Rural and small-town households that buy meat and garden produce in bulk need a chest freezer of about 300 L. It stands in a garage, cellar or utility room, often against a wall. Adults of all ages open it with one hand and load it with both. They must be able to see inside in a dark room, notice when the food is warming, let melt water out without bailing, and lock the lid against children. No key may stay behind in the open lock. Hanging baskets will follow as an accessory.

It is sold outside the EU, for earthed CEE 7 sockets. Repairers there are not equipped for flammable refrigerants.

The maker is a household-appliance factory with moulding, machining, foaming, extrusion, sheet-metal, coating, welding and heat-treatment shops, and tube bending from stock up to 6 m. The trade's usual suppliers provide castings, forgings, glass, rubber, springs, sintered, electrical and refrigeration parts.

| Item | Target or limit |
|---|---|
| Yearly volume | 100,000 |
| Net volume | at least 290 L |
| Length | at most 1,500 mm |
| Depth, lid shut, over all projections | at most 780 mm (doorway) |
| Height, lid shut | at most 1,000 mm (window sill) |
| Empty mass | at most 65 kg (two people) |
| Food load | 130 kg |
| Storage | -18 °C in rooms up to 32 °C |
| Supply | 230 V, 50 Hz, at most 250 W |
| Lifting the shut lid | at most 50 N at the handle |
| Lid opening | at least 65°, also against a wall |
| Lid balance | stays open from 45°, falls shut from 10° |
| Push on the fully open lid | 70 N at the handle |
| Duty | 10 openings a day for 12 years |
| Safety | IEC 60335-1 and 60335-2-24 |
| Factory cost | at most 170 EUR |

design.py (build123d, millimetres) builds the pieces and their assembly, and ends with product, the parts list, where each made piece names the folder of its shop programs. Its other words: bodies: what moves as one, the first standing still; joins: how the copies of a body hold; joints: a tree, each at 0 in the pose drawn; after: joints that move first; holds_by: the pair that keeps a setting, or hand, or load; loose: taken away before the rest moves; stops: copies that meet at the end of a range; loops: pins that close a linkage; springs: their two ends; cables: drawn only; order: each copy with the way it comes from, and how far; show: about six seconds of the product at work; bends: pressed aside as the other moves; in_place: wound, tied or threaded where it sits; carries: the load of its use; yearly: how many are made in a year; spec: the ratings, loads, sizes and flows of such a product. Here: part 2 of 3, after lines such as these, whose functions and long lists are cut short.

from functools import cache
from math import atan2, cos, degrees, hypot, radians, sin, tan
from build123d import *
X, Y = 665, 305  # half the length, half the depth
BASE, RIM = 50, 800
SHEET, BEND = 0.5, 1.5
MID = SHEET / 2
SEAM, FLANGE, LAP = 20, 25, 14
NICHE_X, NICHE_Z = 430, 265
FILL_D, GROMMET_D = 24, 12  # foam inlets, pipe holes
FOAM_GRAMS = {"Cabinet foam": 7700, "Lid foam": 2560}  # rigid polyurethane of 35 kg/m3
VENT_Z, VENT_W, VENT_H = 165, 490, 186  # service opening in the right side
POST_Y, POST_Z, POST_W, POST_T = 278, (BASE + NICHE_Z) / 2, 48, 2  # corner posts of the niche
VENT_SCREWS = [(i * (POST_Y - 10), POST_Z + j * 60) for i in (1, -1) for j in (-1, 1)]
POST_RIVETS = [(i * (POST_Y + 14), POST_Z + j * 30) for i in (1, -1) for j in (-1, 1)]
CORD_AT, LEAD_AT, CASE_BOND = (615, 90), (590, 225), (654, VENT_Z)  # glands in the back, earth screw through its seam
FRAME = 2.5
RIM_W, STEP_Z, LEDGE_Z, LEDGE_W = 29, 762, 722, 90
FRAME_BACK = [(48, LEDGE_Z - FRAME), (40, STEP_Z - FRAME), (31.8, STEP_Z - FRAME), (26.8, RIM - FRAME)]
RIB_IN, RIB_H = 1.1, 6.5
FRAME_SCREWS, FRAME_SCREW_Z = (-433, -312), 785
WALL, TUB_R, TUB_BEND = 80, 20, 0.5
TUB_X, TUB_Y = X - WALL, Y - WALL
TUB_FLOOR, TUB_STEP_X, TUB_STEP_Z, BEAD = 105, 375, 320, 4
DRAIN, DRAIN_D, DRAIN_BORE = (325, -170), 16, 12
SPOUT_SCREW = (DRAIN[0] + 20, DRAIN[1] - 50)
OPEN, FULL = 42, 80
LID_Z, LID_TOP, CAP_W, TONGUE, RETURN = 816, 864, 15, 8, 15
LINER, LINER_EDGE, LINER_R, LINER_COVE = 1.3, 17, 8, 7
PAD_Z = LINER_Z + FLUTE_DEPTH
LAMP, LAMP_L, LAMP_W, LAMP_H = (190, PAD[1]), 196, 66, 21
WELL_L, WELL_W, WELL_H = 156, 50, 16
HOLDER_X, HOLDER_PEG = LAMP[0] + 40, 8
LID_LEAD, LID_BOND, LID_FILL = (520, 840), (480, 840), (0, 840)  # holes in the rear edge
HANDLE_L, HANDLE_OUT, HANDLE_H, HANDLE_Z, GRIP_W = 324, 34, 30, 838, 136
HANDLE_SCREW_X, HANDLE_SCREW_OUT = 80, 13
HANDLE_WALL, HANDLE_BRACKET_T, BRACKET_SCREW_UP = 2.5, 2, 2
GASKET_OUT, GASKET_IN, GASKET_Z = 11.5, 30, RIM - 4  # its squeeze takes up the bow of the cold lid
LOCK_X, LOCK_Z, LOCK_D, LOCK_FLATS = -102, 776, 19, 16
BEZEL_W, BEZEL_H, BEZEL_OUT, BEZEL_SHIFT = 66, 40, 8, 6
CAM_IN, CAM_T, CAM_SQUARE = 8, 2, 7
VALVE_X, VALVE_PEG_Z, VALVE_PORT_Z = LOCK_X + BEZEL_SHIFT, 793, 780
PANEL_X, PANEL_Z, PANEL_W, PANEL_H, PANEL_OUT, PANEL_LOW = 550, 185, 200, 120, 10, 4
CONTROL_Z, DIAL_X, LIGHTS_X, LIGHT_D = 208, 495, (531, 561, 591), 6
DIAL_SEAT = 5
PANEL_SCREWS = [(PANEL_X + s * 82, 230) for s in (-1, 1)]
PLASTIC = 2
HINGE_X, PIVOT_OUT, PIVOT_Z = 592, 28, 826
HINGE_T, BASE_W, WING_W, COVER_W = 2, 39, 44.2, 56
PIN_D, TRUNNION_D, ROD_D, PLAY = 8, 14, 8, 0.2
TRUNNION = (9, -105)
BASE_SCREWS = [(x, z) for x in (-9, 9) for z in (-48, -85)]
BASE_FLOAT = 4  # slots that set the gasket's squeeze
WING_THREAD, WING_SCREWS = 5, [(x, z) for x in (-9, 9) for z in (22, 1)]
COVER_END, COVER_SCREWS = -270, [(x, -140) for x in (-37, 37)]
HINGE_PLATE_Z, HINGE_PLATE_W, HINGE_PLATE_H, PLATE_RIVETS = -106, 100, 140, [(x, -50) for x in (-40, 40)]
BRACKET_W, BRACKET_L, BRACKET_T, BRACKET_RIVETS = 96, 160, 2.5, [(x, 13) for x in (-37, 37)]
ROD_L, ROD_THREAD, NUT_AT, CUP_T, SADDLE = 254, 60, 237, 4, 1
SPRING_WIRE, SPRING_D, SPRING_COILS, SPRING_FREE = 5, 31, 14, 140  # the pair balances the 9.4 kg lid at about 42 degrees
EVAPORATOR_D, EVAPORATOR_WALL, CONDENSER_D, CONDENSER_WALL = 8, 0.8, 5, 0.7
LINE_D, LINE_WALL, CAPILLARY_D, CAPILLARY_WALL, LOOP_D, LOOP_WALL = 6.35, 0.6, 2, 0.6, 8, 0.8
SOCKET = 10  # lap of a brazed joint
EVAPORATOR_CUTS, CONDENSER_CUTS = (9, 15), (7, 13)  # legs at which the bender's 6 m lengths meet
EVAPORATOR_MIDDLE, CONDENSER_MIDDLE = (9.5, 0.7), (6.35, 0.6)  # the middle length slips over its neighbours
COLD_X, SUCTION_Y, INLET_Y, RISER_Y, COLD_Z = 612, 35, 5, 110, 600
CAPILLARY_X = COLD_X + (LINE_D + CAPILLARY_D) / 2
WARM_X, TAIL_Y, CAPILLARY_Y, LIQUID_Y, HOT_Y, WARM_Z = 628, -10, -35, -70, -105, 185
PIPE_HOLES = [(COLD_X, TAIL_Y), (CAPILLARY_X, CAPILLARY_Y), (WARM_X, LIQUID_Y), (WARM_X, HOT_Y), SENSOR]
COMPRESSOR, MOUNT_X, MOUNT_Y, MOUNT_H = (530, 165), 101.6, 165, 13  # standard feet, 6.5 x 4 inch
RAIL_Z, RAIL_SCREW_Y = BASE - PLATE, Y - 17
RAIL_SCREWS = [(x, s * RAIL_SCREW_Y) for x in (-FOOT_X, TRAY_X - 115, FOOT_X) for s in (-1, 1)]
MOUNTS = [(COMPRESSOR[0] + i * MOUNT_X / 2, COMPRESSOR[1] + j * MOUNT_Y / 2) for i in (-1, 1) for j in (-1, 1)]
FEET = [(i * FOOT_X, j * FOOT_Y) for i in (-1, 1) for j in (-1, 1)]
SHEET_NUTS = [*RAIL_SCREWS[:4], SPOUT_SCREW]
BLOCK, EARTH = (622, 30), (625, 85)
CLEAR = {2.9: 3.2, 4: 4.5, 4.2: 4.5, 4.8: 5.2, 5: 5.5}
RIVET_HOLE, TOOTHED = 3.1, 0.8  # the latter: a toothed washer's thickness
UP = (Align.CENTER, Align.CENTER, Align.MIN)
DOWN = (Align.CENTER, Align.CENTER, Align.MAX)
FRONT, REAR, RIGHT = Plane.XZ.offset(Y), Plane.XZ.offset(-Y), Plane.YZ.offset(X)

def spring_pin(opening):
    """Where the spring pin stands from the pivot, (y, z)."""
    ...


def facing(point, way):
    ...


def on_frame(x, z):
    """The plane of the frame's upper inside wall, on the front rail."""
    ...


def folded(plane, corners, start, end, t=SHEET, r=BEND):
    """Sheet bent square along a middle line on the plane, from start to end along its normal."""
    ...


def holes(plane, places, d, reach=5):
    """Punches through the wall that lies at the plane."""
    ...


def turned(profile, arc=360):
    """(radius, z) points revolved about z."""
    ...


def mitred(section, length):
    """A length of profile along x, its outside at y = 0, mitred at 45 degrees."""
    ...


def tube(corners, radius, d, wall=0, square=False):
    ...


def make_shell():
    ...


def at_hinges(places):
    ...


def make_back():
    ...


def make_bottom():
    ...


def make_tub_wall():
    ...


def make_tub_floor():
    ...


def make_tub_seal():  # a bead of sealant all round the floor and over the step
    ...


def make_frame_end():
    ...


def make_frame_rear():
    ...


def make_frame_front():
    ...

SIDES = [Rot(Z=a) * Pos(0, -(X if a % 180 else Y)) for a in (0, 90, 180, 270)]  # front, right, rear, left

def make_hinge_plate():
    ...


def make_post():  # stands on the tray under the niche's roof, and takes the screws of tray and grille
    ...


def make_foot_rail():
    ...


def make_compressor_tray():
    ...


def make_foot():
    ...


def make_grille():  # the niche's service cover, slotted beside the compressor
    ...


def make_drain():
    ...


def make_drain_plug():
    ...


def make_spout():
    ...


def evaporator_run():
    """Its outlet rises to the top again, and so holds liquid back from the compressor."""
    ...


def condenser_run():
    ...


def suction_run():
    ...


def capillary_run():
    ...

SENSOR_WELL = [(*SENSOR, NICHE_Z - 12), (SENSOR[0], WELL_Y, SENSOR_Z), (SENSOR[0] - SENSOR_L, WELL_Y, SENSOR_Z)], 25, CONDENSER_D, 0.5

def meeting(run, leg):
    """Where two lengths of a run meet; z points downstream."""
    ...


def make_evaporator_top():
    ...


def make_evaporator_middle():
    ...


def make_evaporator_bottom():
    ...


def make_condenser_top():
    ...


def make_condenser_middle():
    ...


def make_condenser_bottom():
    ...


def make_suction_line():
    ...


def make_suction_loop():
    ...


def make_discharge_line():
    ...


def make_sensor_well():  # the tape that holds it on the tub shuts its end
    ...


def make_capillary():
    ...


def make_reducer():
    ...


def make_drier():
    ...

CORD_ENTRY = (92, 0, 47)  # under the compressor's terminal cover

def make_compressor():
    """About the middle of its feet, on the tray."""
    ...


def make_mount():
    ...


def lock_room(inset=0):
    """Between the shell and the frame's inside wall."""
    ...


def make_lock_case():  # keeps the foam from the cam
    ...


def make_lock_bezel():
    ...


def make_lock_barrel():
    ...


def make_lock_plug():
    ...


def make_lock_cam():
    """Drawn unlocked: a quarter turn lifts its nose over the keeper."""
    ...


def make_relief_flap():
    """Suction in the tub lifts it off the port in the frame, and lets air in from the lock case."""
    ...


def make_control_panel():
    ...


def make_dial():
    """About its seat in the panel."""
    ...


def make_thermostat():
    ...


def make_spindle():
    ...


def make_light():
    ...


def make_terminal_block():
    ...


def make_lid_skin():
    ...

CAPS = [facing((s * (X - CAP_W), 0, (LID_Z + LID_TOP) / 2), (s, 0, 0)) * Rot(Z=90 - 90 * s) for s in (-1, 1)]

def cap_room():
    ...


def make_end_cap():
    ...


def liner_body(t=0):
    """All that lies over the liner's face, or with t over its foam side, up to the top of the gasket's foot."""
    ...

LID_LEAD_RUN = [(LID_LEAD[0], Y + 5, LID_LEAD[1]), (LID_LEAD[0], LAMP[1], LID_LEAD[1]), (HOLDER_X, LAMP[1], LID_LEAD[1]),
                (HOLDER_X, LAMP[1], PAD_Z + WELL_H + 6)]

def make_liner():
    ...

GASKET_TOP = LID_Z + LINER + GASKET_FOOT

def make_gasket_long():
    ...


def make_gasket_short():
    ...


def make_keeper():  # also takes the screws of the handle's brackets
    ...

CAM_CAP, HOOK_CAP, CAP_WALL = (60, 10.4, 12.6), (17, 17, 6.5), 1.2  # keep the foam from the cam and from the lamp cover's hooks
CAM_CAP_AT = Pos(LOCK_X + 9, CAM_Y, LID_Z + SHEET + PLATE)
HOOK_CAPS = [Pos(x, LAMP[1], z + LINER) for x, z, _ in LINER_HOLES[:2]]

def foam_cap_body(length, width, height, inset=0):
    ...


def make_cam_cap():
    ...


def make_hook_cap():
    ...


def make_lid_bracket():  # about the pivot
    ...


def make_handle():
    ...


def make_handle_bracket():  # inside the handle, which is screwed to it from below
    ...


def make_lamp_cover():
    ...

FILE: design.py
BULB_Z = 15  # under the floor of the well

def make_lamp_holder():  # closed all round; its potted leads leave through the peg into the foam
    with BuildPart() as holder:
        with Locations((0, 0, BULB_Z)):
            Cylinder(12, 36, rotation=(0, 90, 0))
        Box(24, 14, 6, align=UP)
        with Locations((-18, 0, BULB_Z)):  # E14 socket
            Cylinder(7, 40, rotation=(0, 90, 0), mode=Mode.SUBTRACT)
        r, catch = HOLDER_PEG / 2, -LINER - 0.3
        add(turned([(r - 1, 0), (r, 0), (r, catch), (r + 0.6, catch), (r - 0.5, catch - 3), (r - 1, catch - 3)]))
        Box(2, 12, 6, align=DOWN, mode=Mode.SUBTRACT)
    return holder.part


def make_bulb():
    return turned([(0, -20), (7, -20), (7, 2), (11, 8), (11, 28), (9, 34), (5, 37), (0, 38)])


# ---- Foam, which rises in the closed cabinet and lid

@cache
def make_cabinet_foam():
    under = LEDGE_Z - FRAME
    with BuildSketch() as collar:  # the frame and the air above it
        rib = [(RIB_IN + FRAME, RIM - FRAME), (RIB_IN + FRAME, RIM - FRAME - RIB_H), (0, RIM - FRAME - RIB_H)]
        Polygon((0, RIM), (WALL + 30, RIM), (WALL + 30, under - 10), (WALL - FRAME, under - 10), (WALL - FRAME, under), *FRAME_BACK, *rib,
                align=None)
    with BuildPart() as tub:
        with BuildSketch(Plane.XY.offset(TUB_FLOOR - SHEET)):
            RectangleRounded(2 * TUB_X, 2 * TUB_Y, TUB_R + SHEET)
        extrude(amount=RIM)
        with Locations((0, 0, TUB_FLOOR - SHEET)):  # taped seams of the floor
            Box(2 * (TUB_X + SHEET), 2 * (TUB_Y + SHEET), LAP + SHEET, align=UP)
        with Locations((TUB_STEP_X - LAP, 0, TUB_STEP_Z + LAP)):
            Box(TUB_X + SHEET - TUB_STEP_X + LAP, 2 * (TUB_Y + SHEET), TUB_STEP_Z - TUB_FLOOR + SHEET,
                align=(Align.MIN, Align.CENTER, Align.MAX))
        with Locations((TUB_STEP_X + SHEET, 0, TUB_STEP_Z - SHEET)):
            Box(X, 2 * Y, RIM, align=(Align.MIN, Align.CENTER, Align.MAX), mode=Mode.SUBTRACT)
    with BuildPart() as foam:
        with BuildSketch(Plane.XY.offset(BASE + 2 * SHEET)):
            with Locations((0, -MID)):
                RectangleRounded(2 * (X - SHEET), 2 * (Y - SHEET) - SHEET, BEND)
            Rectangle(2 * (X - SEAM), 2 * (Y - SHEET))
        extrude(amount=RIM - BASE - 2)
        with Locations(*[(0, s * Y, BASE) for s in (-1, 1)]):  # taped laps of the bottom
            Box(2 * X, 2 * (2 * SHEET + BEND), LAP + 1, align=UP, mode=Mode.SUBTRACT)
        with Locations((NICHE_X - LAP, Y, BASE), (NICHE_X - LAP, -Y, BASE)):
            Box(X, 2 * (2 * SHEET + BEND), NICHE_Z + LAP - BASE, align=(Align.MIN, Align.CENTER, Align.MIN), mode=Mode.SUBTRACT)
        with Locations((X, 0, BASE)):
            Box(2 * (2 * SHEET + BEND), 2 * Y, NICHE_Z + LAP - BASE, align=UP, mode=Mode.SUBTRACT)
        with Locations((NICHE_X, 0, NICHE_Z)):
            Box(X, 2 * Y, RIM, align=(Align.MIN, Align.CENTER, Align.MAX), mode=Mode.SUBTRACT)
        add(tub.part, mode=Mode.SUBTRACT)
        for side, length in zip(SIDES, (X, Y, X, Y)):
            add(side * mitred(collar.sketch, 2 * length), mode=Mode.SUBTRACT)
        add([lock_room(), Pos(Y=-1) * lock_room(), Pos(*DRAIN) * make_drain(), *[h * make_hinge_plate() for h in HINGES]],
            mode=Mode.SUBTRACT)
        for (corners, radius, *_), d in [(evaporator_run(), EVAPORATOR_MIDDLE[0] + 1), (condenser_run(), CONDENSER_MIDDLE[0] + 1),
                                         (suction_run(), LINE_D + 0.6), (capillary_run(), CAPILLARY_D + 0.6),
                                         (SENSOR_WELL, CONDENSER_D + 2)]:
            add(tube(corners, radius, d, square=True), mode=Mode.SUBTRACT)  # the tubes under their tape
        add([holes(Plane.XY.offset(COLD_Z - SOCKET / 2), [(CAPILLARY_X, INLET_Y)], LINE_D + 0.2, 1.5 * SOCKET),
             holes(Plane.XY.offset(NICHE_Z), PIPE_HOLES, GROMMET_D + 1.5, 2), holes(Plane.XY.offset(BASE), [(0, 0)], FILL_D + 1.5, 3),
             holes(REAR, at_hinges(PLATE_RIVETS), 5.5, 4.5)], mode=Mode.SUBTRACT)  # reducer, grommets, plug, rivets
    return foam.solids().sort_by(SortBy.VOLUME)[-1]


@cache
def make_lid_foam():
    with BuildPart() as foam:
        with BuildSketch(Plane.YZ):
            with Locations((0, (GASKET_TOP + LID_TOP - SHEET) / 2)):
                RectangleRounded(2 * (Y - SHEET), LID_TOP - SHEET - GASKET_TOP, BEND)
        extrude(amount=X - CAP_W - TONGUE, both=True)
        add([liner_body(LINER), *[cap * cap_room() for cap in CAPS]])
        gaskets = [side * Pos(Y=GASKET_OUT) * run for side, run in zip(SIDES, 2 * [make_gasket_long(), make_gasket_short()])]
        caps = [CAM_CAP_AT * foam_cap_body(*CAM_CAP), *[place * foam_cap_body(*HOOK_CAP) for place in HOOK_CAPS]]
        add([*gaskets, *caps, make_keeper(), *[h * make_lid_bracket() for h in HINGES], tube(LID_LEAD_RUN, 15, 6.2)], mode=Mode.SUBTRACT)
        add([holes(REAR, [LID_LEAD], 20, 8), holes(REAR, [LID_BOND], 8.5, 9.5), holes(REAR, [LID_FILL], FILL_D + 1.5, 2.5),
             holes(REAR, at_hinges(BRACKET_RIVETS), 5.5),
             holes(Plane.XY.offset(PAD_Z + WELL_H), [(HOLDER_X, LAMP[1])], HOLDER_PEG + 1.4, 7)],
            mode=Mode.SUBTRACT)  # gland, earth screw, plug, rivets, the lamp holder's peg
    return foam.solids().sort_by(SortBy.VOLUME)[-1]


# ---- Hinge

HINGES = [Pos(s * HINGE_X, Y + PIVOT_OUT, PIVOT_Z) for s in (-1, 1)]
WEB_Y = HINGE_T / 2 - PIVOT_OUT


def hinge_channel(width, cheek, rounds, slots=()):
    """A web on the wall, with holes and upright slots, and two cheeks of the given outline."""
    x = (width - HINGE_T) / 2
    with BuildPart() as part:
        add(folded(Plane.XY, [(-x, 40), (-x, WEB_Y), (x, WEB_Y), (x, 40)], -150, 50, HINGE_T, HINGE_T))
        with BuildSketch(Plane.YZ):
            add(cheek)
        extrude(amount=width, both=True, mode=Mode.INTERSECT)
        with BuildSketch(Plane.XZ.offset(PIVOT_OUT)):
            with Locations(*rounds):
                Circle(CLEAR[WING_THREAD] / 2)
            for place in slots:
                with Locations(place):
                    SlotCenterToCenter(BASE_FLOAT, CLEAR[4.8], rotation=90)
        extrude(amount=-HINGE_T, mode=Mode.SUBTRACT)
    return part.part


def make_hinge_base():  # below the rim
    stop, low, top = spring_pin(FULL)[1] - PIN_D / 2, TRUNNION[1] - 15, -14  # the spring pin lands on the shoulder
    with BuildSketch() as cheek:
        Polygon((-PIVOT_OUT, low), (23, low), (23, stop), (9, stop), (9, 9), (-7, 9), (-20, top), (-PIVOT_OUT, top), align=None)
        fillet(cheek.vertices().filter_by(lambda v: v.Y > 0), 8)
        fillet(cheek.vertices().filter_by(lambda v: v.X > -21 and v.Y < -10), 2)
        Circle((PIN_D + PLAY) / 2, mode=Mode.SUBTRACT)
        with Locations(TRUNNION):
            Circle((TRUNNION_D + PLAY) / 2, mode=Mode.SUBTRACT)
    return hinge_channel(BASE_W, cheek.sketch, [(0, TRUNNION[1])], BASE_SCREWS)


def make_hinge_wing():
    y, z = spring_pin(0)
    with BuildSketch() as cheek:
        Polygon((-PIVOT_OUT, -9), (y - 2, -9), (y + 11, z + 5), (-18, 36), (-PIVOT_OUT, 36), align=None)
        fillet(cheek.vertices().filter_by(lambda v: v.X > -20), 8)
        with Locations((0, 0), (y, z)):
            Circle((PIN_D + PLAY) / 2, mode=Mode.SUBTRACT)
    return hinge_channel(WING_W, cheek.sketch, WING_SCREWS)


PIN = dict(d=PIN_D, span=WING_W, head=12.5, groove=7, clip=0.9)
TRUNNION_PIN = dict(d=TRUNNION_D, span=BASE_W, head=19, groove=12, clip=1.3)


def pin_profile(d, span, head, groove, clip):
    """Along z, about the middle of what it spans, grooved for a DIN 6799 clip."""
    r, z = d / 2, span / 2 + 0.1
    end = z + clip + 2.2
    return [(0, -z - 2.5), (head / 2 - 0.5, -z - 2.5), (head / 2, -z - 2), (head / 2, -z), (r, -z),
            (r, z), (groove / 2, z), (groove / 2, z + clip + 0.05), (r, z + clip + 0.05), (r, end - 0.6), (r - 0.6, end), (0, end)]


def make_hinge_pin():
    return turned(pin_profile(**PIN))


def make_trunnion():
    with BuildPart() as trunnion:
        add(turned(pin_profile(**TRUNNION_PIN)))
        Cylinder((ROD_D + PLAY) / 2, 2 * TRUNNION_D, rotation=(0, 90, 0), mode=Mode.SUBTRACT)
    return trunnion.part


EYE, NECK = 10, 7  # the rod's flat end, above and below its eye; the short neck clears the pivot pin


def make_spring_rod():
    """About its eye."""
    with BuildPart() as rod:
        with BuildSketch(Plane.XY.offset(-NECK)):
            Rectangle(0.4 * ROD_D, 1.96 * ROD_D)
        with BuildSketch(Plane.XY.offset(-NECK - 1.2 * ROD_D)):
            Circle(ROD_D / 2)
        loft()
        with Locations((0, 0, -NECK)):
            Box(0.4 * ROD_D, 1.96 * ROD_D, NECK + EYE, align=UP)
        with Locations((0, 0, -ROD_L)):
            Cylinder(ROD_D / 2, ROD_L - NECK - 1.2 * ROD_D, align=UP)
        Cylinder((PIN_D + PLAY) / 2, ROD_D, rotation=(0, 90, 0), mode=Mode.SUBTRACT)
    return rod.part


CUP_BORE, CUP_R, SPIGOT_R = ROD_D / 2 + 0.3, SPRING_D / 2 - 1, SPRING_D / 2 - SPRING_WIRE - 0.5


def make_spring_seat():  # flat on the nut
    return turned([(CUP_BORE, 0), (CUP_R, 0), (CUP_R, CUP_T), (SPIGOT_R, CUP_T), (SPIGOT_R, CUP_T + 3), (CUP_BORE, CUP_T + 3)])


def make_spring_cup():
    with BuildPart() as cup:
        add(make_spring_seat())
        with Locations((0, 0, SADDLE - TRUNNION_D / 2)):  # saddle for the trunnion
            Cylinder(TRUNNION_D / 2, SPRING_D, rotation=(0, 90, 0), mode=Mode.SUBTRACT)
    return cup.part


ROD_REACH = hypot(*(p - t for p, t in zip(spring_pin(OPEN), TRUNNION)))  # eye to trunnion
ROD_LEAN = degrees(atan2(*(p - t for p, t in zip(spring_pin(OPEN), TRUNNION))))
SPRING_L = NUT_AT - ROD_REACH - TRUNNION_D / 2 + SADDLE - 2 * CUP_T


def make_spring():
    return make_washer(SPRING_D - 2 * SPRING_WIRE, SPRING_D, SPRING_L)


def hinge_cover_body(inset=0):
    """z points away from the cabinet, y up from the pivot."""
    top = 14
    with BuildPart() as body:
        with BuildSketch():
            with Locations((0, COVER_END + inset)):
                Rectangle(COVER_W + 1 - 2 * inset, top + 30 - COVER_END, align=(Align.CENTER, Align.MIN))
        extrude(amount=2 * PIVOT_OUT - inset, taper=0.6)
        fillet(body.edges().filter_by(lambda e: e.center().Z > 1 and e.center().Y < top), 5 - inset)
        if not inset:
            with BuildSketch(Plane.YZ) as side:
                Polygon((COVER_END, 0), (-14, 0), (top, 19), (top - 1, 2 * PIVOT_OUT), (COVER_END, 2 * PIVOT_OUT), align=None)
                fillet(side.vertices().filter_by(lambda v: v.X > 0), 10)
            extrude(amount=COVER_W, both=True, mode=Mode.INTERSECT)
    return body.part

def make_hinge_cover():
    with BuildPart() as cover:
        add(hinge_cover_body())
        with BuildSketch():
            with Locations((0, COVER_SCREWS[0][1])):  # an ear on each side
                RectangleRounded(2 * COVER_SCREWS[1][0] + 14, 28, 3)
            with Locations(*COVER_SCREWS):
                Circle(CLEAR[4.2] / 2, mode=Mode.SUBTRACT)
        extrude(amount=PLASTIC)
        add(hinge_cover_body(PLASTIC), mode=Mode.SUBTRACT)
        with BuildSketch(Plane.XY.offset(2 * PIVOT_OUT)):  # room for the wing
            with Locations((0, 8)):
                Rectangle(WING_W + 4, 40)
        extrude(amount=-5, taper=-3, mode=Mode.SUBTRACT)
    return cover.part


# ---- Standard parts

def make_washer(bore, outside, t):
    return turned([(bore / 2, 0), (outside / 2, 0), (outside / 2, t), (bore / 2, t)])


def make_screw(d, length, point=True):
    tip = [(0.1 * d, -length), (d / 2, 0.8 * d - length)] if point else [(d / 2, -length)]
    return turned([(0, -length), *tip, (d / 2, 0), (0.95 * d, 0), (0.95 * d, 0.45 * d), (0.62 * d, 0.8 * d), (0, 0.8 * d)])


def make_nut(d, flats, height):
    with BuildPart() as nut:
        with BuildSketch():
            RegularPolygon(flats / 2, 6, major_radius=False)
            Circle(d / 2, mode=Mode.SUBTRACT)
        extrude(amount=height)
    return nut.part


def make_sheet_nut():
    with BuildPart() as nut:
        Box(16, 11, 0.6, align=UP)
        Cone(5, 3, 2, align=UP)
        Cylinder(4.2 / 2, 2, align=UP, mode=Mode.SUBTRACT)
    return nut.part


def make_stud(d, length):
    return turned([(0, 0), (d / 2, 0), (d / 2, length), (0, length)])


def make_clip(groove, outside, t):
    with BuildPart() as clip:
        add(make_washer(groove, outside, t))
        Box(outside, 0.8 * groove, 2 * t, align=(Align.MIN, Align.CENTER, Align.CENTER), mode=Mode.SUBTRACT)
    return clip.part


def make_gland(d, outside, height):
    return turned([(d / 4, -8), (d / 2, -8), (d / 2, 0), (outside / 2, 0), (outside / 2, height - 5), (d / 2, height), (d / 4, height)])


def make_grommet(hole, bore):
    r = hole / 2
    return turned([(bore / 2, -2.5), (r, -2.5), (r + 0.7, -SHEET), (r, -SHEET), (r, 0), (r + 2, 0), (r + 1, 2), (bore / 2, 2)])


def make_rivet(grip):
    head = [(0, 1.8), (1.5, 1.3), (2.3, 0.6), (2.6, 0), (1.5, 0)]
    return turned(head + [(r, -grip - z) for r, z in reversed(head)])


def make_plug():
    """CEE 7/4: pins 4.8 at 19."""
    with BuildPart() as plug:
        add(turned([(0, 0), (18.5, 0), (18.5, 18), (8, 36), (5, 50), (0, 50)]))
        with GridLocations(19, 0, 2, 1):
            Cylinder(2.4, 19, align=DOWN)
    return plug.part


# ---- Places

LID = Pos(0, Y + PIVOT_OUT, PIVOT_Z) * Rot(X=-OPEN) * Pos(0, -Y - PIVOT_OUT, -PIVOT_Z)
WINGS = [h * Rot(X=-OPEN) for h in HINGES]
RODS = [h * Pos(0, *spring_pin(OPEN)) * Rot(X=-ROD_LEAN) for h in HINGES]
ROCKERS = [rod * Pos(Z=-ROD_REACH) for rod in RODS]
PINS = [place * Rot(Y=90) for place in HINGES + RODS]
LOCK = facing((LOCK_X, -Y, LOCK_Z), (0, -1, 0))
DIAL = facing((DIAL_X, DIAL_SEAT - PANEL_OUT - Y, CONTROL_Z), (0, -1, 0))
HOLDER = LID * Pos(HOLDER_X, LAMP[1], PAD_Z + WELL_H) * Rot(X=180)
GASKETS = [LID * side * Pos(Y=GASKET_OUT) for side in SIDES]
PLUG = (420, Y + 110, 18.5)
behind = lambda x, z, out=0: facing((x, Y + out, z), (0, 1, 0))
below = lambda x, y, z: facing((x, y, z), (0, 0, -1))
HANDLE = LID * facing((0, -Y, HANDLE_Z), (0, -1, 0))
HANDLE_BRACKETS = [HANDLE * Pos(s * HANDLE_SCREW_X) for s in (-1, 1)]
GLANDS = [behind(*LEAD_AT), LID * behind(*LID_LEAD)]
BONDS = [(behind(*CASE_BOND), 2 * SHEET), (LID * behind(*LID_BOND), SHEET)]  # toothed washers bite through the paint on both sides
GROMMETS = [below(*p, NICHE_Z - SHEET) for p in PIPE_HOLES]

if __name__ == "__main__":
    small, screw, large = make_screw(2.9, 6.5), make_screw(4.2, 9.5), make_screw(4.8, 13)
    light, pin = make_light(), make_hinge_pin()
    assembly = Compound(children=[
        Pos() * make_shell(),  # Shell-1
        Pos() * make_back(),  # Back-1
        Pos() * make_bottom(),  # Bottom-1
        Pos() * make_tub_wall(),  # Tub wall-1
        Pos() * make_tub_floor(),  # Tub floor-1
        Pos() * make_tub_seal(),  # Tub seal-1
        Pos() * make_sensor_well(),  # Sensor well-1
        Pos() * make_frame_front(),  # Frame front-1
        Rot(Z=180) * make_frame_rear(),  # Frame rear-1
        *[side * make_frame_end() for side in SIDES[1::2]],  # Frame end
        *[Rot(Z=180) * on_frame(-x, FRAME_SCREW_Z).location * screw for x in FRAME_SCREWS],  # Frame screw
        Pos() * make_cabinet_foam(),  # Cabinet foam-1
        *[h * make_hinge_plate() for h in HINGES],  # Hinge plate
        *[behind(*p) * make_rivet(SHEET + HINGE_T) for p in at_hinges(PLATE_RIVETS)],  # Plate rivet
        *[Pos(Z=POST_Z) * Rot(X=a) * make_post() for a in (0, 180)],  # Post
        *[facing((X, *p), (1, 0, 0)) * make_rivet(SHEET + POST_T) for p in POST_RIVETS],  # Post rivet
        *[place * make_grommet(FILL_D, 0) for place in (below(0, 0, BASE + SHEET), LID * behind(*LID_FILL))],  # Fill plug
        GROMMETS[0] * make_grommet(GROMMET_D, LINE_D),  # Suction grommet-1
        GROMMETS[1] * make_grommet(GROMMET_D, CAPILLARY_D),  # Capillary grommet-1
        *[place * make_grommet(GROMMET_D, CONDENSER_D) for place in GROMMETS[2:]],  # Tube grommet
        Pos(*DRAIN) * make_drain(),  # Drain-1
        Pos(*DRAIN, TUB_FLOOR) * make_drain_plug(),  # Drain plug-1
        Pos() * make_spout(),  # Spout-1
        below(*SPOUT_SCREW, BASE - 2) * screw,  # Spout screw-1
        Pos() * make_foot_rail(),  # Foot rail-1
        Pos() * make_compressor_tray(),  # Compressor tray-1
        *[below(*p, RAIL_Z) * screw for p in RAIL_SCREWS],  # Rail screw
        *[Pos(*p, BASE + 2 * SHEET) * make_sheet_nut() for p in SHEET_NUTS],  # Rail nut
        *[Pos(*p) * make_foot() for p in FEET],  # Foot
        *[below(*p, RAIL_Z - 3) * large for p in FEET],  # Foot screw
        facing((X, 0, VENT_Z), (1, 0, 0)) * make_grille(),  # Grille-1
        *[facing((X + 2.5, *p), (1, 0, 0)) * screw for p in VENT_SCREWS],  # Grille screw
        Pos() * make_evaporator_top(),  # Evaporator top-1
        Pos() * make_evaporator_middle(),  # Evaporator middle-1
        Pos() * make_evaporator_bottom(),  # Evaporator bottom-1
        Pos() * make_condenser_top(),  # Condenser top-1
        Pos() * make_condenser_middle(),  # Condenser middle-1
        Pos() * make_condenser_bottom(),  # Condenser bottom-1
        Pos() * make_suction_line(),  # Suction line-1
        Pos() * make_suction_loop(),  # Suction loop-1
        Pos() * make_discharge_line(),  # Discharge line-1
        Pos() * make_capillary(),  # Capillary-1
        Pos(CAPILLARY_X, INLET_Y, COLD_Z) * make_reducer(),  # Reducer-1
        Pos(WARM_X, LIQUID_Y, WARM_Z + SOCKET) * make_drier(),  # Filter drier-1
        Pos(*COMPRESSOR, BASE) * make_compressor(),  # Compressor-1
        *[Pos(*p, BASE) * make_mount() for p in MOUNTS],  # Rubber mount
        *[Pos(*p, RAIL_Z) * make_stud(6, 35) for p in MOUNTS],  # Mount stud
        *[Pos(*p, BASE + MOUNT_H + 7) * make_washer(6.4, 18, 1.6) for p in MOUNTS],  # Mount washer
        *[Pos(*p, BASE + MOUNT_H + 8.6) * make_nut(6, 10, 7) for p in MOUNTS],  # Mount nut
        Pos(*BLOCK, BASE) * make_terminal_block(),  # Terminal block-1
        Pos(*BLOCK, BASE + 5) * make_screw(2.9, 13),  # Block screw-1
        Pos(*EARTH, RAIL_Z) * make_stud(4, 12),  # Earth stud-1
        Pos(*EARTH, BASE) * make_washer(4.3, 8, TOOTHED),  # Earth washer-1
        Pos(*EARTH, BASE + TOOTHED) * make_nut(4, 7, 3.2),  # Earth nut-1
        behind(*CORD_AT) * make_gland(16, 21, 25),  # Cord gland-1
        behind(*CORD_AT, -SHEET - 5) * make_nut(16, 20, 5),  # Cord gland nut-1
        *[place * make_gland(12, 17, 22) for place in GLANDS],  # Lead gland
        *[place * Pos(Z=-SHEET - 5) * make_nut(12, 17, 5) for place in GLANDS],  # Lead gland nut
        *[place * Pos(Z=TOOTHED) * make_screw(4, 10, False) for place, _ in BONDS],  # Bond screw
        *[place * Pos(Z=z) * make_washer(4.3, 8, TOOTHED) for place, t in BONDS for z in (0, -t - TOOTHED)],  # Toothed washer
        *[place * Pos(Z=-t - TOOTHED - 3.2) * make_nut(4, 7, 3.2) for place, t in BONDS],  # Bond nut
        facing(PLUG, (-1, 0, 0)) * make_plug(),  # Mains plug-1
        facing((PANEL_X, -Y, PANEL_Z), (0, -1, 0)) * make_control_panel(),  # Control panel-1
        *[facing((x, SHEET - Y, z), (0, 1, 0)) * small for x, z in PANEL_SCREWS],  # Panel screw
        DIAL * make_thermostat(),  # Thermostat-1
        DIAL * make_spindle(),  # Thermostat spindle-1
        DIAL * make_nut(10, 16, 5),  # Thermostat nut-1
        DIAL * make_dial(),  # Dial-1
        facing((LIGHTS_X[0], -Y - PANEL_OUT, CONTROL_Z), (0, -1, 0)) * light,  # Alarm light-1
        facing((LIGHTS_X[1], -Y - PANEL_OUT, CONTROL_Z), (0, -1, 0)) * light,  # Power light-1
        facing((LIGHTS_X[2], -Y - PANEL_OUT, CONTROL_Z), (0, -1, 0)) * light,  # Running light-1
        *[facing((x, PLASTIC - PANEL_OUT - Y, CONTROL_Z), (0, 1, 0)) * make_nut(LIGHT_D, 10, 3.2) for x in LIGHTS_X],  # Light nut
        LOCK * make_lock_bezel(),  # Lock bezel-1
        LOCK * make_lock_barrel(),  # Lock barrel-1
        LOCK * make_lock_plug(),  # Lock plug-1
        LOCK * Pos(Z=-SHEET - 3) * make_nut(LOCK_D, 22, 3),  # Lock nut-1
        LOCK * Pos(Z=-CAM_IN - CAM_T) * make_lock_cam(),  # Lock cam-1
        LOCK * Pos(Z=-CAM_IN - CAM_T - 0.8) * make_washer(4.3, 9, 0.8),  # Cam washer-1
        LOCK * below(0, 0, -CAM_IN - CAM_T - 0.8) * make_screw(4, 8, False),  # Cam screw-1
        Pos() * make_lock_case(),  # Lock case-1
        on_frame(VALVE_X, VALVE_PEG_Z).location * make_relief_flap(),  # Relief flap-1
        LID * make_lid_skin(),  # Lid skin-1
        *[LID * cap * make_end_cap() for cap in CAPS],  # End cap
        LID * make_liner(),  # Liner-1
        LID * make_lid_foam(),  # Lid foam-1
        *[place * make_gasket_long() for place in GASKETS[::2]],  # Long gasket
        *[place * make_gasket_short() for place in GASKETS[1::2]],  # Short gasket
        LID * make_keeper(),  # Keeper-1
        LID * CAM_CAP_AT * make_cam_cap(),  # Cam cap-1
        *[LID * place * make_hook_cap() for place in HOOK_CAPS],  # Hook cap
        *[w * make_lid_bracket() for w in WINGS],  # Lid bracket
        *[LID * behind(*p) * make_rivet(SHEET + BRACKET_T) for p in at_hinges(BRACKET_RIVETS)],  # Bracket rivet
        HANDLE * make_handle(),  # Handle-1
        *[place * make_handle_bracket() for place in HANDLE_BRACKETS],  # Handle bracket
        *[place * Pos(0, BRACKET_SCREW_UP, HANDLE_BRACKET_T) * screw for place in HANDLE_BRACKETS],  # Bracket screw
        *[place * facing((0, 0.2 - HANDLE_H / 2, HANDLE_SCREW_OUT), (0, -1, 0)) * screw for place in HANDLE_BRACKETS],  # Handle screw
        LID * below(*LAMP, PAD_Z) * make_lamp_cover(),  # Lamp cover-1
        HOLDER * make_lamp_holder(),  # Lamp holder-1
        HOLDER * facing((-18, 0, BULB_Z), (-1, 0, 0)) * make_bulb(),  # Bulb-1
        *[h * make_hinge_base() for h in HINGES],  # Hinge base
        *[w * make_hinge_wing() for w in WINGS],  # Hinge wing
        *[place * pin for place in PINS],  # Hinge pin
        *[place * Pos(Z=WING_W / 2 + 0.1) * make_clip(7, 14, 0.9) for place in PINS],  # Pin clip
        *[h * Rot(Y=a) * Pos(Z=BASE_W / 2 + 0.05) * make_washer(8.4, 16, 0.5) for h in HINGES for a in (-90, 90)],  # Wave washer
        *[r * Rot(Y=90) * make_trunnion() for r in ROCKERS],  # Trunnion
        *[r * Rot(Y=90) * Pos(Z=BASE_W / 2 + 0.1) * make_clip(12, 23, 1.3) for r in ROCKERS],  # Trunnion clip
        *[r * make_spring_rod() for r in RODS],  # Spring rod
        *[r * below(0, 0, SADDLE - TRUNNION_D / 2) * make_spring_cup() for r in ROCKERS],  # Spring cup
        *[r * Pos(Z=-NUT_AT) * make_spring_seat() for r in RODS],  # Spring seat
        *[r * Pos(Z=CUP_T - NUT_AT) * make_spring() for r in RODS],  # Spring
        *[r * below(0, 0, -NUT_AT) * make_nut(8, 13, 9.2) for r in RODS],  # Spring nut
        *[behind(*p, HINGE_T) * large for p in at_hinges(BASE_SCREWS)],  # Base screw
        *[LID * behind(*p, HINGE_T) * make_screw(WING_THREAD, 8, False) for p in at_hinges(WING_SCREWS)],  # Wing screw
        *[behind(*p) * Rot(Z=180) * make_hinge_cover() for p in at_hinges([(0, 0)])],  # Hinge cover
        *[behind(*p, PLASTIC) * screw for p in at_hinges(COVER_SCREWS)],  # Cover screw
    ])


# ---- Product

def copies(name, count):
    return [f"{name}-{k + 1}" for k in range(count)]


def made(material, finish, *names, **more):
    return {name: {"folder": name.lower().replace(" ", "_"), "material": material, "finish": finish, **more} for name in names}


def bought(what, *names, **more):
    return {name: {"bought": what, **more} for name in names}


def thread(male, d, pitch, start, end):
    """Along z."""
    return [{"male": male, "d": d, "pitch": pitch, "from": [0, 0, start], "to": [0, 0, end]}]


def put(names, way, travel):
    return {"put": [names] if isinstance(names, str) else names, "from": list(way), "travel": travel}


def at(place, *point):
    return list((place * Pos(*point)).position)


def toward(place, *way):
    return list((place * Pos(*way)).position - place.position)


def wire(finish, *points, d=2.4):
    """Through points on the cabinet; (body, point) where it lies on another body."""
    points = [p if isinstance(p[0], str) else ("cabinet", p) for p in points]
    spots = [Vector(p) for _, p in points]
    ways = [(spots[min(k + 1, len(spots) - 1)] - spots[max(k - 1, 0)]).normalized() for k in range(len(spots))]
    return {"d": d, "finish": finish if finish == "copper" else f"{finish} plastic",
            "through": [[body, list(p), list(way)] for (body, p), way in zip(points, ways)]}


def coil_parts(coil):
    return [f"{coil} {part}-1" for part in ("top", "middle", "bottom")]


def coil_group(coil, run, cuts, *more):
    """Brazed on the bench; the joints are leak-tested and painted with zinc."""
    first, *others = coil_parts(coil)
    ways = [toward(meeting(run, leg), 0, 0, SOCKET + 1) for leg in cuts]
    return {"group": coil, "steps": [put(first, ZP, 50),
                                     *[{"put": [name], "path": [way, [0, 0, -550]]} for name, way in zip(others, ways)], *more]}


CIRCUIT = ["Compressor-1", "Discharge line-1", *coil_parts("Condenser"), "Filter drier-1", "Capillary-1", "Reducer-1",
           *coil_parts("Evaporator"), "Suction line-1", "Suction loop-1"]
WHITE, PAINT, STEEL = "#f2efe6 plastic", "#f2efe6 paint", "zinc steel"
XP, XN, YP, YN, ZP, ZN = (1, 0, 0), (-1, 0, 0), (0, 1, 0), (0, -1, 0), (0, 0, 1), (0, 0, -1)
LID_UNDER, LID_REAR, LID_FRONT = toward(LID, *ZN), toward(LID, *YP), toward(LID, *YN)
ROD_UP, ROD_DOWN = toward(RODS[0], *ZP), toward(RODS[0], *ZN)
FRAME_RAILS = ["Frame front-1", "Frame end-1", "Frame rear-1", "Frame end-2"]
GASKET_RUNS = ["Long gasket-1", "Short gasket-1", "Long gasket-2", "Short gasket-2"]
THERMOSTAT = "wall-sensing capillary thermostat 250 V 6 A, -20 to -34 C, with alarm contact"
CAM_LOCK = "freezer cam lock 19 x 15, quarter turn, ejects its key when unlocked, with two keys"
LIGHTS = ["Alarm light-1", "Power light-1", "Running light-1"]
LID_PIECES = [
    "Lid skin-1", "Liner-1", "Lid foam-1", "Keeper-1", "Cam cap-1", "Handle-1", "Lamp cover-1", "Lamp holder-1", "Bulb-1", *GASKET_RUNS,
    *[copy for name in ("End cap", "Hook cap", "Lid bracket", "Handle bracket", "Bracket screw", "Handle screw", "Hinge wing")
      for copy in copies(name, 2)], *copies("Bracket rivet", 4), *copies("Wing screw", 8),
    "Lead gland-2", "Lead gland nut-2", "Bond screw-2", "Toothed washer-3", "Toothed washer-4", "Bond nut-2", "Fill plug-2",
    "Hinge pin-3", "Hinge pin-4", "Pin clip-3", "Pin clip-4"]

# Wiring: the thermostat switches the live to the compressor, or to the alarm when the tub is warm
LIVE_IN, NEUTRAL_IN, LIVE, NEUTRAL = [(BLOCK[0] + x, BLOCK[1] + y, BASE + 7) for x in (10, -10) for y in (-15, 15)]
STUD, CORD_END, LEAD_END = (*EARTH, BASE + 2), (CORD_AT[0], Y - 10, CORD_AT[1]), (LEAD_AT[0], Y - 10, LEAD_AT[1])
SUPPLY_TAB, MOTOR_TAB, ALARM_TAB, EARTH_TAB = [at(DIAL, 0, y, -PLASTIC - 44) for y in (-19, -9, 1, 11)]
MOTOR_L, MOTOR_N, MOTOR_E = [[at(Pos(*COMPRESSOR, BASE) * Pos(*CORD_ENTRY), x, 0, z) for z in (-12, 14)] for x in (-2.6, 0, 2.6)]
CASE_EARTH, LID_EARTH = [at(place, -4, 0, -t - TOOTHED - 1) for place, t in BONDS]
NEON_L, NEON_N = [[(x, 32 - Y - PANEL_OUT, CONTROL_Z + z) for x in LIGHTS_X] for z in (-2, 2)]

LOOM = [[(585, 10, 64 + up), (470, 0, 70 + up), (450, -60, 110 + up), (450, -200, 170 + up), (485, -240, 190 + 3 * up)]
        for up in (0, 3, 6, 9)]
LEAD_IN_LID = [("lid", at(LID, *p)) for p in ((LID_LEAD[0], Y + 35, LID_LEAD[1]), *LID_LEAD_RUN)]
CORD_D, CORD_LOOP = 7, [(520, 45), (460, 45), (-200, 45), (-260, 45), (-295, 78), (-260, 110), (-200, 110), (240, 110), (300, 110)]
CABLES = [
    wire("white", CORD_END, (CORD_AT[0], Y + 30, CORD_AT[1]), (590, Y + 65, 55), *[(x, Y + out, CORD_D / 2) for x, out in CORD_LOOP],
         (PLUG[0] - 50, *PLUG[1:]), d=CORD_D),  # 1.7 m, on the floor behind the cabinet
    wire("brown", CORD_END, (645, 255, 72), (650, 30, 60), LIVE_IN),
    wire("blue", CORD_END, (642, 255, 70), (645, 60, 60), NEUTRAL_IN),
    wire("green-yellow", CORD_END, (639, 255, 68), (640, 100, 60), (638, 66, 70), (626, 66, 72), STUD),  # slack, so that it is pulled last
    wire("brown", LIVE, *LOOM[0], SUPPLY_TAB),
    wire("black", *MOTOR_L[::-1], (612, 120, 78), (605, 40, 78), *LOOM[1], MOTOR_TAB),
    wire("blue", NEUTRAL, (603, 55, 72), (616, 120, 72), *MOTOR_N),
    wire("green-yellow", STUD, (628, 125, 68), *MOTOR_E),
    wire("green-yellow", STUD, (648, 120, 80), (650, 250, 135), CASE_EARTH),
    wire("green-yellow", STUD, (602, 62, 60), *LOOM[3], EARTH_TAB),
    wire("blue", NEUTRAL, *LOOM[2], (525, -255, 225), NEON_N[0], d=1.6),
    *[wire("blue", a, (a[0] + 15, -265, 220), b, d=1.6) for a, b in zip(NEON_N, NEON_N[1:])],
    *[wire(colour, tab, (520, -248, tab[2]), (neon[0], -265, 200), neon, d=1.6)
      for colour, tab, neon in zip(("red", "brown", "black"), (ALARM_TAB, SUPPLY_TAB, MOTOR_TAB), NEON_L)],
    *[wire(colour, pole, (602, pole[1], 84), (x, 70, 180), (x - 10, 260, 222), LEAD_END, d=1.6)
      for colour, pole, x in (("brown", LIVE, 645), ("blue", NEUTRAL, 642), ("green-yellow", STUD, 639))],
    wire("white", LEAD_END, (LEAD_AT[0], Y + 32, LEAD_AT[1] + 5), (530, Y + 12, 380), (LID_LEAD[0], Y + 8, 700), (LID_LEAD[0], Y + 55, 770),
         *LEAD_IN_LID, d=6),  # three cores, gripped by a gland at each end
    *[wire(colour, LEAD_IN_LID[-1], ("lid", at(HOLDER, 0, y, 0)), d=1.6) for colour, y in (("brown", -1.5), ("blue", 1.5))],
    wire("green-yellow", LEAD_IN_LID[-1], *[("lid", at(LID, x, y, LID_BOND[1] - 10)) for x, y in ((HOLDER_X + 30, 170), (440, Y - 30))],
         ("lid", LID_EARTH), d=1.6),
    wire("copper", at(DIAL, 16, -4, -30), (520, -250, 220), *[tuple(FilletPolyline(SENSOR_WELL[0], radius=SENSOR_WELL[1]) @ (k / 12))
                                                            for k in range(12)], d=2),  # sensing tube, in its well
]

product = {
    "name": "Chest freezer",
    "yearly": 100000,
    "pieces": {
        **made("galvanised steel DX51D", PAINT, "Shell", "Back", "Lid skin"),
        **made("galvanised steel DX51D", STEEL, "Bottom", "Hinge plate", "Foot rail", "Compressor tray", "Keeper", "Lid bracket",
               "Lock cam", "Hinge base", "Hinge wing", "Post", "Handle bracket"),
        **made("aluminium 3003-H14", "aluminium", "Tub wall", "Tub floor", "Sensor well"),
        **made("ABS", WHITE, "Frame front", "Frame rear", "Frame end", "End cap", "Handle", "Lock bezel", "Lock case", "Dial", "Drain",
               "Hinge cover", "Cam cap", "Hook cap"),
        **made("ABS V0", WHITE, "Control panel", "Grille"),
        **made("PP", WHITE, "Spout", "Foot"),
        **made("HIPS", WHITE, "Liner"),
        **made("PC", "#ebe8dc plastic", "Lamp cover"),
        **made("TPE", "#e4e0d6 plastic", "Long gasket", "Short gasket"),
        **made("silicone", WHITE, "Drain plug", "Relief flap"),
        **{name: made("foam", "yellow foam", name, grams=grams)[name] for name, grams in FOAM_GRAMS.items()},
        **made("galvanised steel DX51D", STEEL,
               *[f"{coil} {part}" for coil in ("Evaporator", "Condenser") for part in ("top", "middle", "bottom")]),
        **made("copper", "copper", "Suction line", "Suction loop", "Discharge line"),
        **made("copper", "copper", "Capillary", flexible=True),
        **made("bolt steel 23MnB4", STEEL, "Hinge pin", "Trunnion"),
        **made("cold-heading steel C10C", STEEL, "Spring rod", threads=thread(True, ROD_D, 1.25, -ROD_L, ROD_THREAD - ROD_L)),
        **made("sintered steel", "blackened steel", "Spring cup", "Spring seat"),
        **made("spring steel", "blackened steel", "Spring"),
        **bought("hermetic compressor R134a 230 V 180 W with PTC starter, overload protector and terminal cover", "Compressor",
                 finish="black paint", material="steel", grams=9000),
        **bought("compressor grommet 26 x 20", "Rubber mount", finish="black rubber", material="rubber"),
        **bought("copper filter drier 15 g, 5 to 2 mm", "Filter drier", finish="copper", material="copper"),
        **bought("copper reducer 6.35 to 2 mm", "Reducer", finish="copper", material="copper"),
        **bought(THERMOSTAT, "Thermostat", finish=STEEL, material="steel", grams=90, threads=thread(True, 10, 0.75, -PLASTIC, 5.2)),
        **bought(THERMOSTAT, "Thermostat spindle", finish="brass", material="brass"),
        **bought("red neon indicator 230 V 0.2 W", "Alarm light", finish="#8a2a20 plastic", material="PC",
                 threads=thread(True, LIGHT_D, 1, 0, -12)),
        **bought("green neon indicator 230 V 0.2 W", "Power light", finish="#2a6a38 plastic", material="PC",
                 threads=thread(True, LIGHT_D, 1, 0, -12)),
        **bought("amber neon indicator 230 V 0.2 W", "Running light", finish="#b07a20 plastic", material="PC",
                 threads=thread(True, LIGHT_D, 1, 0, -12)),
        **bought("terminal block 2 way 250 V 10 A", "Terminal block", finish=WHITE, material="PA6"),
        **bought("moulded mains plug CEE 7/4 250 V 16 A", "Mains plug", finish=WHITE, material="PVC"),
        **bought("sealed lamp holder E14 250 V with tilt switch and potted leads, clip-in", "Lamp holder",
                 finish=WHITE, material="PA6", grams=20,
                 threads=[{"male": False, "d": 14, "pitch": 2.822, "from": [-18, 0, BULB_Z], "to": [2, 0, BULB_Z]}]),
        **bought("LED bulb E14 230 V 1.5 W", "Bulb", finish="clear", material="glass", grams=12, threads=thread(True, 14, 2.822, 0, -20)),
        **{name: {"bought": what, "finish": "black rubber", "material": "rubber"} for name, what in [
            ("Suction grommet", "rubber grommet 12 x 6.35"), ("Capillary grommet", "rubber grommet 12 x 2"),
            ("Tube grommet", "rubber grommet 12 x 5"), ("Fill plug", "blind rubber grommet 24")]},
        **bought("food-safe MS polymer sealant, 4 mm bead", "Tub seal", finish="grey rubber", material="rubber"),
        **bought("toothed lock washer DIN 6798 A 4.3", "Toothed washer", "Earth washer", finish=STEEL, material="steel"),
        **bought(CAM_LOCK, "Lock barrel", finish="chrome", material="zinc",
                 threads=thread(True, LOCK_D, 1, BEZEL_OUT, 1 - CAM_IN)),
        **bought(CAM_LOCK, "Lock plug", finish="#4a3c28 paint", material="brass",
                 threads=thread(False, 4, 0.7, -CAM_IN - CAM_T, -1)),
        **bought("lock nut M19x1", "Lock nut", finish=STEEL, material="steel", threads=thread(False, LOCK_D, 1, 0, 3)),
        **bought("gland nut M16x1.5", "Cord gland nut", finish=WHITE, material="PA6", threads=thread(False, 16, 1.5, 0, 5)),
        **bought("gland nut M12x1.5", "Lead gland nut", finish=WHITE, material="PA6", threads=thread(False, 12, 1.5, 0, 5)),
        **bought("spring nut for ST4.2", "Rail nut", finish=STEEL, material="steel", threads=thread(False, 4.2, -1.89, 0, 2)),
        **bought("washer ISO 7093 M6", "Mount washer", finish=STEEL, material="steel"),
        **bought("TAPPING 4.2x9.5", "Spout screw", "Rail screw", "Grille screw", "Cover screw", "Bracket screw", "Handle screw"),
        **bought("TAPPING 4.2x9.5", "Frame screw", finish="blackened steel"),
        **bought("TAPPING 4.8x13", "Foot screw", "Base screw"),
        **bought("ISO7045 M5x8", "Wing screw"),
        **bought("RIVET 3x2.5", "Plate rivet", "Post rivet"),
        **bought("RIVET 3x3", "Bracket rivet"),
        **bought("ISO7045 M4x10", "Bond screw"),
        **bought("TAPPING 2.9x6.5", "Panel screw"),
        **bought("TAPPING 2.9x13", "Block screw"),
        **bought("ISO7045 M4x8", "Cam screw"),
        **bought("ISO7089 M4", "Cam washer"),
        **bought("ISO4032 M4", "Earth nut", "Bond nut"),
        **bought("ISO4035 M10x0.75", "Thermostat nut"),
        **bought("ISO4035 M6", "Light nut"),
        **bought("ISO7040 M6", "Mount nut"),
        **bought("ISO7040 M8", "Spring nut"),
        **bought("STUD M6x35", "Mount stud"),
        **bought("STUD M4x12", "Earth stud"),
        **bought("GLAND M16", "Cord gland"),
        **bought("GLAND M12", "Lead gland"),
        **bought("DIN137 M8", "Wave washer"),
        **bought("DIN6799 7", "Pin clip"),
        **bought("DIN6799 12", "Trunnion clip"),
    },
    "bodies": {
        "cabinet": [],
        "lid": LID_PIECES,
        **{f"trunnion {k}": [f"Trunnion-{k}", f"Trunnion clip-{k}", f"Spring cup-{k}"] for k in (1, 2)},
        **{f"rod {k}": [f"Spring rod-{k}", f"Spring seat-{k}", f"Spring nut-{k}"] for k in (1, 2)},
        "lock": ["Lock plug-1", "Lock cam-1", "Cam washer-1", "Cam screw-1"],
        "dial": ["Thermostat spindle-1", "Dial-1"],
        "drain plug": ["Drain plug-1"],
    },
    "joins": [
        *[["Cabinet foam-1", name, "overmould"]
            for name in ["Shell-1", "Back-1", "Bottom-1", "Tub wall-1", "Tub floor-1", "Lock case-1", *FRAME_RAILS,
                         *copies("Hinge plate", 2)]],
        *[["Lid foam-1", name, "overmould"]
          for name in ["Lid skin-1", "Liner-1", "Keeper-1", *copies("End cap", 2), *copies("Lid bracket", 2), *GASKET_RUNS]],
        ["Back-1", "Shell-1", "glue"], ["Bottom-1", "Shell-1", "glue"], ["Tub floor-1", "Tub wall-1", "glue"],
        ["Drain-1", "Tub floor-1", "glue"],  # sealed laps
        ["Tub seal-1", "Tub wall-1", "glue"], ["Tub seal-1", "Tub floor-1", "glue"],
        *[[name, wall, "glue"] for wall, names in [  # aluminium tape
            ("Tub wall-1", [*coil_parts("Evaporator"), "Sensor well-1"]), ("Shell-1", [*coil_parts("Condenser"), "Lock case-1"]),
            ("Back-1", coil_parts("Condenser")), ("Bottom-1", copies("Rail nut", 5)), ("Keeper-1", ["Cam cap-1"]),
            ("Liner-1", copies("Hook cap", 2))] for name in names],
        *[[ring[k - 1], ring[k], "weld"] for ring in (FRAME_RAILS, GASKET_RUNS) for k in range(4)],  # hot-plate welded mitres
        *[[CIRCUIT[k - 1], name, "solder"] for k, name in enumerate(CIRCUIT)],  # torch brazed
        ["Capillary-1", "Suction line-1", "solder"],  # side by side for 2 m
        *[[name, "Compressor tray-1", "press"] for name in [*copies("Mount stud", 4), "Earth stud-1"]],
        ["Dial-1", "Thermostat spindle-1", "press"],
        ["Lamp cover-1", "Liner-1", "snap"], ["Lamp holder-1", "Liner-1", "snap"], ["Relief flap-1", "Frame front-1", "snap"],
    ],
    "joints": [
        {"name": "lid", "type": "hinge", "on": "cabinet", "moves": "lid", "at": at(HINGES[0]), "axis": XN, "range": [-OPEN, FULL - OPEN],
         "holds_by": ["Wave washer-1", "Hinge wing-1"]},
        *[{"name": f"trunnion {k}", "type": "hinge", "on": "cabinet", "moves": f"trunnion {k}", "at": at(r), "axis": XN, "range": [-5, 2]}
          for k, r in enumerate(ROCKERS, 1)],
        *[{"name": f"rod {k}", "type": "slide", "on": f"trunnion {k}", "moves": f"rod {k}", "at": at(r), "axis": ROD_UP,
           "range": [-12, 12]} for k, r in enumerate(ROCKERS, 1)],
        {"name": "lock", "type": "hinge", "on": "cabinet", "moves": "lock", "at": at(LOCK), "axis": YN, "range": [0, 90],
         "after": {"lid": -OPEN}, "holds_by": ["Lock plug-1", "Lock barrel-1"]},
        {"name": "dial", "type": "hinge", "on": "cabinet", "moves": "dial", "at": at(DIAL), "axis": YP, "range": [-135, 135],
         "holds_by": ["Thermostat spindle-1", "Thermostat-1"]},
        {"name": "drain plug", "type": "slide", "on": "cabinet", "moves": "drain plug", "at": [*DRAIN, TUB_FLOOR], "axis": ZP,
         "range": [0, 20], "loose": True},
    ],
    "loops": [{"between": [f"rod {k}", "lid"], "at": at(r), "axis": XP} for k, r in enumerate(RODS, 1)],
    "stops": [{"joint": "lid", "at": FULL - OPEN, "between": ["Hinge pin-3", "Hinge base-1"]},
              {"joint": "lid", "at": -OPEN, "between": ["Long gasket-1", "Frame front-1"]}],
    "bends": [*[[gasket, rail] for gasket, rail in zip(GASKET_RUNS, FRAME_RAILS)],
              *[["Long gasket-2", rail] for rail in FRAME_RAILS[1::2]]],  # the rear run's corners land on the end rails
    "springs": [{"copy": f"Spring-{k}", "from": [f"rod {k}", at(r, 0, 0, CUP_T - NUT_AT)],
                 "to": [f"trunnion {k}", at(r, 0, 0, CUP_T - NUT_AT + SPRING_L)]} for k, r in enumerate(RODS, 1)],
    "order": [
        put("Shell-1", ZP, 100),
        put(copies("Post", 2), XN, 50),
        put(copies("Post rivet", 4), XP, 10),
        {"group": "bottom", "steps": [put("Bottom-1", ZP, 20), put(copies("Rail nut", 5), ZP, 20),
                                      put(["Suction grommet-1", "Capillary grommet-1", *copies("Tube grommet", 3)], ZN, 10)]},
        put("@bottom", ZP, 800),
        coil_group("Condenser", condenser_run(), CONDENSER_CUTS),
        put("@Condenser", ZP, 650),
        {"group": "back", "steps": [put("Back-1", YP, 50), put(["Cord gland-1", "Lead gland-1"], YP, 20),
                                    put(["Cord gland nut-1", "Lead gland nut-1", *copies("Hinge plate", 2)], YN, 40),
                                    put(copies("Plate rivet", 4), YP, 10)]},
